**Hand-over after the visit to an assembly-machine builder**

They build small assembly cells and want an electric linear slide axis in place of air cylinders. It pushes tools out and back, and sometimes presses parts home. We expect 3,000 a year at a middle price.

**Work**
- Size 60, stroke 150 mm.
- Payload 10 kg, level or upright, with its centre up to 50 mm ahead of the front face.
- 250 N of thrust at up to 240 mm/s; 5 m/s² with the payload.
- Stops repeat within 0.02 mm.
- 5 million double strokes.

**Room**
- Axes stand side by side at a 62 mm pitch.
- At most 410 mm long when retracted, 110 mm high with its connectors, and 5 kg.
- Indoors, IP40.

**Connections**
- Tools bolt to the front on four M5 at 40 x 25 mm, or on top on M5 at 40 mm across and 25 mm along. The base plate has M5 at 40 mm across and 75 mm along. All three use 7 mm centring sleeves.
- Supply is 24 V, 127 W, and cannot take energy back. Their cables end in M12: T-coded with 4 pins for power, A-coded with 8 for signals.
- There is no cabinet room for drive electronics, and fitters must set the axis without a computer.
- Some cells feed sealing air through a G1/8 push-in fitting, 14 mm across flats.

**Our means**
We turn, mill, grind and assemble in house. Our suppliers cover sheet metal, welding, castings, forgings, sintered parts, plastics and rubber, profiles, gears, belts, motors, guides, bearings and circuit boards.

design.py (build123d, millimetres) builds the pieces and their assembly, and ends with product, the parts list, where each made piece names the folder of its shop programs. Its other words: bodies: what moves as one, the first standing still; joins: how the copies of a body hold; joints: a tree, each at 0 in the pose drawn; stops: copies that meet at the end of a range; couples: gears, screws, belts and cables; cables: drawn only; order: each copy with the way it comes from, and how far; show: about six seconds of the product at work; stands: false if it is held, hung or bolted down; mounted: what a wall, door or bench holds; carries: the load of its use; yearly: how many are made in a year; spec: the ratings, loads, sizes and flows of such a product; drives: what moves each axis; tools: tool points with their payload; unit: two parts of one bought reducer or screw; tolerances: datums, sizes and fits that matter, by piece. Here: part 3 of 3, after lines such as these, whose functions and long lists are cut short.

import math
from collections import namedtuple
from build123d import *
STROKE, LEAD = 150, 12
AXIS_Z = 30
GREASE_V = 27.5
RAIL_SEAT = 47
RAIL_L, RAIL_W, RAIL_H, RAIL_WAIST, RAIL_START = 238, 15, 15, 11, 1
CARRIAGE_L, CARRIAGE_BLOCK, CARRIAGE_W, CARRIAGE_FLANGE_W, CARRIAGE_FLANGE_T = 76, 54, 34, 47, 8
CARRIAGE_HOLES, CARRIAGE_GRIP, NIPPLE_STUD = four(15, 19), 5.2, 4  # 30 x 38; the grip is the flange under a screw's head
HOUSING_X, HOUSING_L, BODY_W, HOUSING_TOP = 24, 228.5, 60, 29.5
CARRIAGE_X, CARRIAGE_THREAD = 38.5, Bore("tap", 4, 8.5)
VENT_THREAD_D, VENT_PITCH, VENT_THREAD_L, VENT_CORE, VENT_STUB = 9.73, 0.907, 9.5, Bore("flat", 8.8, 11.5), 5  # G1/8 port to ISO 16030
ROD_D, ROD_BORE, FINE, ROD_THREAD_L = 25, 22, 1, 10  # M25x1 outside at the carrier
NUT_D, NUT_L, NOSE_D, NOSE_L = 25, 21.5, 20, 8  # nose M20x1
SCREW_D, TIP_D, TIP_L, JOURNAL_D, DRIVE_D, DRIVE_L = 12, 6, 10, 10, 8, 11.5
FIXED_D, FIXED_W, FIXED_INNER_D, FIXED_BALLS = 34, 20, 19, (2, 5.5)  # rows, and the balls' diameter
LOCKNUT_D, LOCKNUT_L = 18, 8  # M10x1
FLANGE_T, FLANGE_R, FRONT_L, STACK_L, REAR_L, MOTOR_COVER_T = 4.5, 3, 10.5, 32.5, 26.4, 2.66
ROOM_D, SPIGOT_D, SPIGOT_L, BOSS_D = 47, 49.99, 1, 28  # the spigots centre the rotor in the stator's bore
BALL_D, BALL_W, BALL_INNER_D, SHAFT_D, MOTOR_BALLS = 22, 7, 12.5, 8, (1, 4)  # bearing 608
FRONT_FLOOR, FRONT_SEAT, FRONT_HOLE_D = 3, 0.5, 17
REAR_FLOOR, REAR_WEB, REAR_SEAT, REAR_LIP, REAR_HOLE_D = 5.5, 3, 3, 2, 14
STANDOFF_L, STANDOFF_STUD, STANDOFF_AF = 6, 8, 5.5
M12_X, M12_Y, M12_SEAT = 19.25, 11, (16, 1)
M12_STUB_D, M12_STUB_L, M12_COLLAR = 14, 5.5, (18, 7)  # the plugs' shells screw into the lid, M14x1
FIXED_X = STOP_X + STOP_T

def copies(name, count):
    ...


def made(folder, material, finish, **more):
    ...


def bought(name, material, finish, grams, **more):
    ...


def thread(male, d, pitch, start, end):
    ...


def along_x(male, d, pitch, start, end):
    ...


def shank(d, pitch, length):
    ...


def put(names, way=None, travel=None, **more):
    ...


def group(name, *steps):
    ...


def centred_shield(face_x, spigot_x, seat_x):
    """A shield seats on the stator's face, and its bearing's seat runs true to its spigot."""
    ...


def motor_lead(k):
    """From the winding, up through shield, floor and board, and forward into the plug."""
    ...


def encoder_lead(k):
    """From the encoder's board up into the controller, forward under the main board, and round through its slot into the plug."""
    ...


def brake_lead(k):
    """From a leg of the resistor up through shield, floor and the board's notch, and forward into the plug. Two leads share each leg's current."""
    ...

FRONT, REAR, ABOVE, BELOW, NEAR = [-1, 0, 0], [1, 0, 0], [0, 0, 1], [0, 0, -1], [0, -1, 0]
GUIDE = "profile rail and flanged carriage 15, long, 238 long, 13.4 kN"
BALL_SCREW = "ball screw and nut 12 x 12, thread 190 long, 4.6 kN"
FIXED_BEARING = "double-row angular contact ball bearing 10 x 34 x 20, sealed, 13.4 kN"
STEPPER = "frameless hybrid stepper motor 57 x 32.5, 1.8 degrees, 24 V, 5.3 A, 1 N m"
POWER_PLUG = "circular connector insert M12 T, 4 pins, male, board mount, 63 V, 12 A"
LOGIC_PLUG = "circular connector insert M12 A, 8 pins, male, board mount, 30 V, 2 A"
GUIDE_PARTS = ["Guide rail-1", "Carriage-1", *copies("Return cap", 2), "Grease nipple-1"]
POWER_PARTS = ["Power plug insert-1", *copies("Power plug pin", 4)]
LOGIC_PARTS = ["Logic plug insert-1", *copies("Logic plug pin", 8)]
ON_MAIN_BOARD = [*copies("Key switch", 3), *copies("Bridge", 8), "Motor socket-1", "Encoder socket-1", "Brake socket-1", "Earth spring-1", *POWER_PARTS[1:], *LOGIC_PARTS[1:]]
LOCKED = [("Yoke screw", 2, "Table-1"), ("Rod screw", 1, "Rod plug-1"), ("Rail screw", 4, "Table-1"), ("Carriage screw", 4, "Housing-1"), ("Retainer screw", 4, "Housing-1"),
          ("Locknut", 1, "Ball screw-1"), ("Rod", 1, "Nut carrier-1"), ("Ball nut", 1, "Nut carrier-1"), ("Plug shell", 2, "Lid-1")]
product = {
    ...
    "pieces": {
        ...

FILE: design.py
        "Encoder board": made("encoder_board", "FR4", "green plastic"),
        "Controller gasket": made("controller_gasket", "foam", "black rubber"),
        "Controller body": made("controller_body", "PC-ABS V0", "#2c2c2e plastic"),
        "Keypad": made("keypad", "silicone", "#1c96dc plastic"),
        "Main board": made("main_board", "FR4", "green plastic"),
        "Lid": made("lid", "aluminium A380", "aluminium"),
        "Light guide": made("light_guide", "PC", "clear"),
        "Guide rail": bought(GUIDE, "bearing steel", "ground steel", 307),
        "Carriage": bought(GUIDE, "bearing steel", "ground steel", 240),
        "Return cap": bought(GUIDE, "acetal", "black plastic", 5,
                             threads=[thread(False, 3, 0.5, *[(CARRIAGE_L / 2 - x, 0, RAIL_SEAT - GREASE_V) for x in (0, NIPPLE_STUD + 1)])]),
        "Grease nipple": bought(GUIDE, "brass", "brass", 0.5, threads=[along_x(True, 3, 0.5, 0, NIPPLE_STUD)]),
        "Ball screw": bought(BALL_SCREW, "bearing steel", "ground steel", 180, threads=[along_x(True, JOURNAL_D, FINE, FIXED_W - 1, FIXED_W + LOCKNUT_L)]),
        "Ball nut": bought(BALL_SCREW, "bearing steel", "ground steel", 72, threads=[along_x(True, NOSE_D, FINE, 0, NOSE_L)]),
        "Fixed bearing inner ring": bought(FIXED_BEARING, "bearing steel", "ground steel", 30),
        "Fixed bearing outer ring": bought(FIXED_BEARING, "bearing steel", "ground steel", 70),
        "Locknut": bought("slotted precision locknut M10x1, 18 x 8", "steel", "blackened steel", 9, threads=[along_x(False, JOURNAL_D, FINE, 0, LOCKNUT_L)]),
        "Tip clip": {"bought": "DIN6799 4"},
        "Ring magnet": bought("bonded neodymium ring magnet 31 x 28.1 x 4", "neodymium", "dark grey plastic", 3.2),
        "Table magnet": {"bought": "MAGNET 5x3"},
        "Encoder magnet": bought("disc magnet 6 x 2.5, magnetised across, neodymium", "neodymium", "nickel", 0.5),
        "Vent filter": bought("sintered vent filter G1/8, 12 across flats", "sintered bronze", "nickel", 4, threads=shank(VENT_THREAD_D, VENT_PITCH, VENT_STUB)),
        "Dowel": {"bought": "ISO2338 3x10"},
        "Stator": bought(STEPPER, "laminated steel", "#2a2a2a paint", 335),
        "Stator coil": bought(STEPPER, "copper", "copper", 7),
        "Rotor": bought(STEPPER, "laminated steel", "steel", 170),
        "Motor bearing inner ring": {"bought": "BEARING 608"},
        "Motor bearing outer ring": {"bought": "BEARING 608"},
        "Wave washer": bought("wave spring washer for bearing 608, 21.6 x 17.8 x 0.3, 30 N", "spring steel", "bright steel", 0.28, flexible=True),
        "Plug shell": bought("screw-in shell M12 male, M14x1, for two-piece board plugs", "brass, nickel plated", "nickel", 9,
                             threads=[thread(True, M12_STUB_D, FINE, (0, 0, -M12_SEAT[1]), (0, 0, -M12_SEAT[1] - M12_STUB_L))]),
        "Power plug insert": bought(POWER_PLUG, "pa66", "black plastic", 1.6),
        "Power plug pin": bought(POWER_PLUG, "brass, gold plated", "gold", 0.4),
        "Logic plug insert": bought(LOGIC_PLUG, "pa66", "black plastic", 1.6),
        "Logic plug pin": bought(LOGIC_PLUG, "brass, gold plated", "gold", 0.1),
        "Plug seal": {"bought": "ORING 9x1"},
        "Bridge": bought("N-channel MOSFET CSD18543Q3A, 60 V, 12 A, 8.1 milliohm", "epoxy", "black plastic", 0.03),
        "Thermal pad": bought("self-adhesive thermal gap pad 13 x 5 x 2, 3 W/mK", "silicone", "grey rubber", 0.4),
        "Brake resistor": bought("thick-film power resistor TO-220, insulated, 15 ohm, 50 W", "epoxy", "black plastic", 1.3),
        "Earth spring": bought("surface-mount contact spring 5 x 2 x 9.6, gold plated", "beryllium copper", "gold", 0.05, flexible=True),
        "Limiter": bought("knurled compression limiter for M3, 4.5 x 3.2 x 3", "brass", "brass", 0.2),
        "Key switch": bought("side-push tactile switch 4.5 x 3.4, surface mount, 12 V, 50 mA", "pa6", "black plastic", 0.1),
        "Motor socket": bought("board socket Nano-Fit, 4 poles, keyed, 8 A", "pa66", "black plastic", 0.8),
        "Motor plug": bought("crimp plug Nano-Fit, 4 poles, keyed, 8 A", "pa66", "white plastic", 0.6),
        "Encoder socket": bought("board socket SH, 7 poles, keyed, 1 A", "pa66", "white plastic", 0.1),
        "Encoder plug": bought("crimp plug SH, 7 poles, keyed, 1 A", "pa66", "white plastic", 0.1),
        "Brake socket": bought("board socket SH, 4 poles, keyed, 1 A", "pa66", "white plastic", 0.07),
        "Brake plug": bought("crimp plug SH, 4 poles, keyed, 1 A", "pa66", "white plastic", 0.07),
        "Standoff": bought("male-female hexagon standoff M3 x 6 + 8, 5.5 across flats, brass", "brass", "brass", 1.5,
                           threads=[*shank(3, 0.5, STANDOFF_STUD), thread(False, 3, 0.5, (0, 0, STANDOFF_L), (0, 0, 1.5))]),
        "Yoke screw": bought("ISO14579 M4x16 hexalobular socket cap screw", "steel", "zinc steel", 2.4, threads=shank(4, 0.7, 16)),
        "Rod screw": bought("ISO14579 M6x16 hexalobular socket cap screw", "steel", "zinc steel", 6.3, threads=shank(6, 1, 16)),
        "Front lid screw": bought("hexalobular screw for plastics 2.5x10", "steel", "zinc steel", 0.6, threads=shank(2.5, -1.1, 10)),
        "Rear lid screw": bought("hexalobular screw for plastics 2.5x16", "steel", "zinc steel", 0.8, threads=shank(2.5, -1.1, 16)),
        "Rail screw": {"bought": "ISO4762 M4x16", "finish": "zinc steel"},
        "Carriage screw": {"bought": "ISO4762 M4x12", "finish": "zinc steel"},
        "Cover screw": {"bought": "ISO7380 M3x8", "finish": "zinc steel"},
        "Retainer screw": {"bought": "ISO4762 M3x10", "finish": "zinc steel"},
        "Kit screw": {"bought": "ISO4762 M4x40", "finish": "zinc steel"},
        "Clamp screw": {"bought": "ISO4762 M4x12", "finish": "zinc steel"},
        "Motor screw": {"bought": "ISO4762 M4x16", "finish": "zinc steel"},
        "Tie screw": {"bought": "ISO4762 M3x45", "finish": "zinc steel"},
        "Encoder screw": {"bought": "ISO7045 M2.5x6", "finish": "zinc steel"},
        "Motor cover screw": {"bought": "ISO10642 M3x8", "finish": "zinc steel"},
        "Resistor screw": {"bought": "ISO10642 M3x10", "finish": "zinc steel"},
        "Resistor nut": {"bought": "ISO4032 M3", "finish": "zinc steel"},
        "Body screw": {"bought": "ISO7380 M3x8", "finish": "zinc steel"},
        "Board screw": {"bought": "ISO7045 M3x5", "finish": "zinc steel"},
        "Boss screw": {"bought": "TAPPING 2.2x6.5", "finish": "zinc steel"},
    },
    "bodies": {
        "frame": ["Housing-1"],
        "slide": ["Table-1", "Yoke plate-1", *copies("Yoke screw", 2), "Rod screw-1", *copies("Dowel", 2), *copies("Table magnet", 2), "Guide rail-1", *copies("Rail screw", 4),
                  "Rod plug-1", "Rod-1", *copies("Buffer", 2), "Nut carrier-1", "Slide ring-1", "Ring magnet-1", "Ball nut-1"],
        "spindle": ["Ball screw-1", "Tip bush-1", "Tip clip-1", "Fixed bearing inner ring-1", "Locknut-1", *copies("Coupling hub", 2), *copies("Clamp screw", 2), "Spider-1",
                    "Motor shaft-1", "Rotor-1", *copies("Motor bearing inner ring", 2), "Encoder magnet-1"],
    },
    "joins": [
        *[[name, "Table-1", "press"] for name in copies("Dowel", 2)],
        *[[name, "Table-1", "glue"] for name in copies("Table magnet", 2)],
        *[[name, "Controller body-1", "press"] for name in copies("Limiter", 4)],
        ["Slide ring-1", "Nut carrier-1", "snap"], ["Ring magnet-1", "Nut carrier-1", "glue"],
        ["Wiper-1", "Front cover-1", "snap"], ["Buffer-1", "Rod-1", "press"], ["Buffer-2", "Ball nut-1", "press"],  # the buffers are stretched on
        ["Rod plug-1", "Rod-1", "glue"],  # retaining compound
        *[[name, tapped, "glue"] for piece, count, tapped in LOCKED for name in copies(piece, count)],  # screwed in with threadlocker, and undone with a key or spanner
        ["Coupling hub-1", "Ball screw-1", "clamp"], ["Coupling hub-2", "Motor shaft-1", "clamp"],
        ["Rotor-1", "Motor shaft-1", "press"], ["Encoder magnet-1", "Motor shaft-1", "glue"],
        *[[name, "Motor shaft-1", "press"] for name in copies("Motor bearing inner ring", 2)],
        *[[name, "Main board-1", "solder"] for name in ON_MAIN_BOARD], ["Encoder socket-2", "Encoder board-1", "solder"],
        ["Motor plug-1", "Motor socket-1", "press"],  # pushed in and latched
        ["Encoder plug-1", "Encoder socket-1", "press"], ["Encoder plug-2", "Encoder socket-2", "press"], ["Brake plug-1", "Brake socket-1", "press"],
        *[[pin, parts[0], "press"] for parts in (POWER_PARTS, LOGIC_PARTS) for pin in parts[1:]],
        ["Light guide-1", "Lid-1", "glue"],
        ["Controller gasket-1", "Controller body-1", "glue"], ["Thermal pad-1", "Bridge-2", "glue"], ["Thermal pad-2", "Main board-1", "glue"],  # self-adhesive
    ],
    "joints": [
        {"name": "stroke", "type": "slide", "on": "frame", "moves": "slide", "at": [HOUSING_X + CARRIAGE_X, 0, AXIS_Z + RAIL_SEAT - RAIL_H / 2], "axis": FRONT, "range": [0, STROKE]},
        {"name": "spindle", "type": "hinge", "on": "frame", "moves": "spindle", "at": [FIXED_X + FIXED_W / 2, 0, AXIS_Z], "axis": REAR},
    ],
    "stops": [{"joint": "stroke", "at": 0, "between": ["Buffer-2", "Stop washer-1"]}, {"joint": "stroke", "at": STROKE, "between": ["Buffer-1", "Guide bush-1"]}],
    "couples": [{"follows": "spindle", "drive": "stroke", "ratio": 360 / LEAD, "between": ["Ball screw-1", "Ball nut-1"], "unit": True}],
    # 0.53 N m at 1200 rpm gives the rated force through the screw at 90%; 0.8 N m at low speed gives the peak.
    "drives": [{"joint": "stroke", "by": ["Stator-1", "Rotor-1"], "rated": 250, "peak": 375, "speed": 240, "brake": False}],
    "tools": [{"on": "Yoke plate-1", "at": [0, 0, AXIS_Z], "payload_kg": 10}],
    # Load rail: 24 V, 5.3 A, from pins 1 and 2 of the T-coded plug through an 8 A fuse and a reverse-polarity MOSFET to twelve 10 uF 50 V ceramics and both bridges.
    # Logic rail: 24 V, 0.3 A, from the A-coded plug to the line drivers and the step-down regulator; a diode guards its plus and a resettable fuse its return.
    # 3.3 V rail: 0.1 A, from that regulator to the microcontroller, the lamps and the encoder.
    # Motor: phases A and B from four MOSFETs each under one DRV8711, over the four AWG 20 leads and the 8 A plug.
    # Heat: at 5.3 A the bridges, shunts, inlet and gate driver lose 3.7 W hot, switching included, and at the rated force 2.1 W; the box warms by 11 K a watt.
    # Encoder and motor thermistor: 3.3 V, SPI and one analogue line to the microcontroller, over the seven AWG 28 leads.
    # Inputs: on from 8.5 V, 2.5 mA at 11 V (IEC 61131-2, type 3). Key switches, lamps and both M12 inserts sit on the main board.
    # Functional earth: pin 4 of the T-coded plug, through the far standoff to the motor, and through the earth spring to the lid and the plugs' shells.
    # No holding brake and no stop button: an outside relay cuts the load rail, and the logic rail stays on.
    "cables": [*[motor_lead(k) for k in range(4)], *[encoder_lead(k) for k in range(7)], *[brake_lead(k) for k in range(4)]],
    "order": [
        put("Housing-1"),
        put(GUIDE_PARTS[1:], ABOVE, 30), put(copies("Carriage screw", 4), ABOVE, 30),
        group("table", put("Table-1"), put(copies("Dowel", 2), FRONT, 15), put(copies("Table magnet", 2), NEAR, 10), put("Guide rail-1", BELOW, 25), put(copies("Rail screw", 4), BELOW, 25)),
        put("@table", FRONT, 240),
        group("drive", put(["Ball screw-1", "Ball nut-1"]), put("Buffer-2", REAR, 50), put("Nut carrier-1", FRONT, 210), put("Ring magnet-1", FRONT, 190), put("Slide ring-1", FRONT, 185),
              put("Tip bush-1", FRONT, 15), put("Tip clip-1", ABOVE, 10), group("rod", put("Rod-1"), put("Rod plug-1", FRONT, 15)), put("@rod", FRONT, 180), put("Buffer-1", FRONT, 190),
              put("Stop washer-1", REAR, 45), put(["Fixed bearing inner ring-1", "Fixed bearing outer ring-1"], REAR, 45), put("Locknut-1", REAR, 25)),
        put("@drive", REAR, 250), put("Bearing retainer-1", REAR, 25), put(copies("Retainer screw", 4), REAR, 15),
        put("Guide bush-1", FRONT, 35),
        group("cover", put("Front cover-1"), put("Wiper-1", FRONT, 8)),
        put("@cover", FRONT, 25), put(copies("Cover screw", 4), FRONT, 25), put("Vent filter-1", ABOVE, 35),
        put("Yoke plate-1", FRONT, 15), put(copies("Yoke screw", 2), FRONT, 25), put("Rod screw-1", FRONT, 25),
        put("Coupling hub-1", REAR, 20), put("Clamp screw-1", NEAR, 25), put("Spider-1", REAR, 15),
        put("Coupling housing-1", REAR, 40), put(copies("Kit screw", 4), REAR, 60),

        group("motor", put("Front shield-1"), put(["Stator-1", *copies("Stator coil", 8)], REAR, 20),
              group("rotor", put("Motor shaft-1"), put("Rotor-1", REAR, 55), put(["Motor bearing inner ring-1", "Motor bearing outer ring-1"], FRONT, 35),
                    put(["Motor bearing inner ring-2", "Motor bearing outer ring-2"], REAR, 20), put("Encoder magnet-1", REAR, 8)),
              put("@rotor", REAR, 75), put("Wave washer-1", REAR, 10), put("Rear shield-1", REAR, 25), put(copies("Tie screw", 4), FRONT, 55),
              group("encoder", put("Encoder board-1"), put("Encoder socket-2", REAR, 8), put("Encoder plug-2", ABOVE, 10)),
              put("@encoder", REAR, 15), put(copies("Encoder screw", 2), REAR, 18),
              group("resistor", put("Motor cover-1"), put("Brake resistor-1", FRONT, 8), put("Resistor screw-1", REAR, 15), put("Resistor nut-1", FRONT, 8)),
              put("@resistor", REAR, 12), put(copies("Motor cover screw", 4), REAR, 15),
              group("box", put("Controller body-1"), put(copies("Limiter", 4), BELOW, 8), put("Controller gasket-1", BELOW, 10)),
              put("@box", ABOVE, 10), put(copies("Standoff", 2) + copies("Body screw", 2), ABOVE, 25),
              put("Keypad-1", path=[[0, 4, 0], [0, 0, 20]]),
              group("board", put("Main board-1"), put(copies("Key switch", 3) + copies("Bridge", 8)[4:], BELOW, 8),
                    put([*copies("Bridge", 4), "Motor socket-1", "Encoder socket-1", "Brake socket-1", "Earth spring-1"], ABOVE, 12), put(POWER_PARTS, ABOVE, 10), put(LOGIC_PARTS, ABOVE, 10)),
              put("@board", ABOVE, 20), put([*copies("Board screw", 2), "Boss screw-1"], ABOVE, 15),
              put("Motor plug-1", path=[[7.5, 0, 0], [0, 0, 15]]), put("Encoder plug-1", path=[[-3.2, 0, 0], [0, 0, 15]]), put("Brake plug-1", path=[[3.2, 0, 0], [0, 0, 25]]),
              put(copies("Thermal pad", 2), ABOVE, 10),
              group("lid", put("Lid-1"), put("Light guide-1", BELOW, 15), put(copies("Plug shell", 2), ABOVE, 12), put(copies("Plug seal", 2), BELOW, 12)),
              put("@lid", ABOVE, 35), put(copies("Front lid screw", 2) + copies("Rear lid screw", 2), ABOVE, 25),
              put("Coupling hub-2", FRONT, 25), put("Clamp screw-2", NEAR, 25)),
        put("@motor", REAR, 40), put(copies("Motor screw", 4), REAR, 90),
    ],
    "show": [{"move": {"stroke": STROKE}, "seconds": 1.2}, {"light": True, "seconds": 0.6}, {"move": {"stroke": 0}, "seconds": 1.2},
             {"move": {"stroke": 120}, "seconds": 0.8}, {"move": {"stroke": STROKE}, "seconds": 1.2, "steady": True}, {"move": {"stroke": 0}, "seconds": 1.2}],
    "carries": [{"on": ["Yoke plate-1"], "newtons": 98}],
    "tolerances": {"Front shield": centred_shield(FRONT_L, FRONT_L + SPIGOT_L / 2, FRONT_SEAT + BALL_W / 2), "Rear shield": centred_shield(0, -SPIGOT_L / 2, REAR_SEAT + BALL_W / 2)},
    "stands": False, "mounted": ["Housing-1"],
    "spec": {"grams": 4160, "size": [369, 60, 96], "volts": 24, "watts": 127, "ip": 40,
             "mates": [["Yoke plate-1", "M5"], ["Table-1", "M5"], ["Housing-1", "M5"], ["Housing-1", "G1/8"]],
             "loads": [{"on": "Yoke plate-1", "newtons": 250, "way": REAR, "at": [0, 0, AXIS_Z]}]},
}
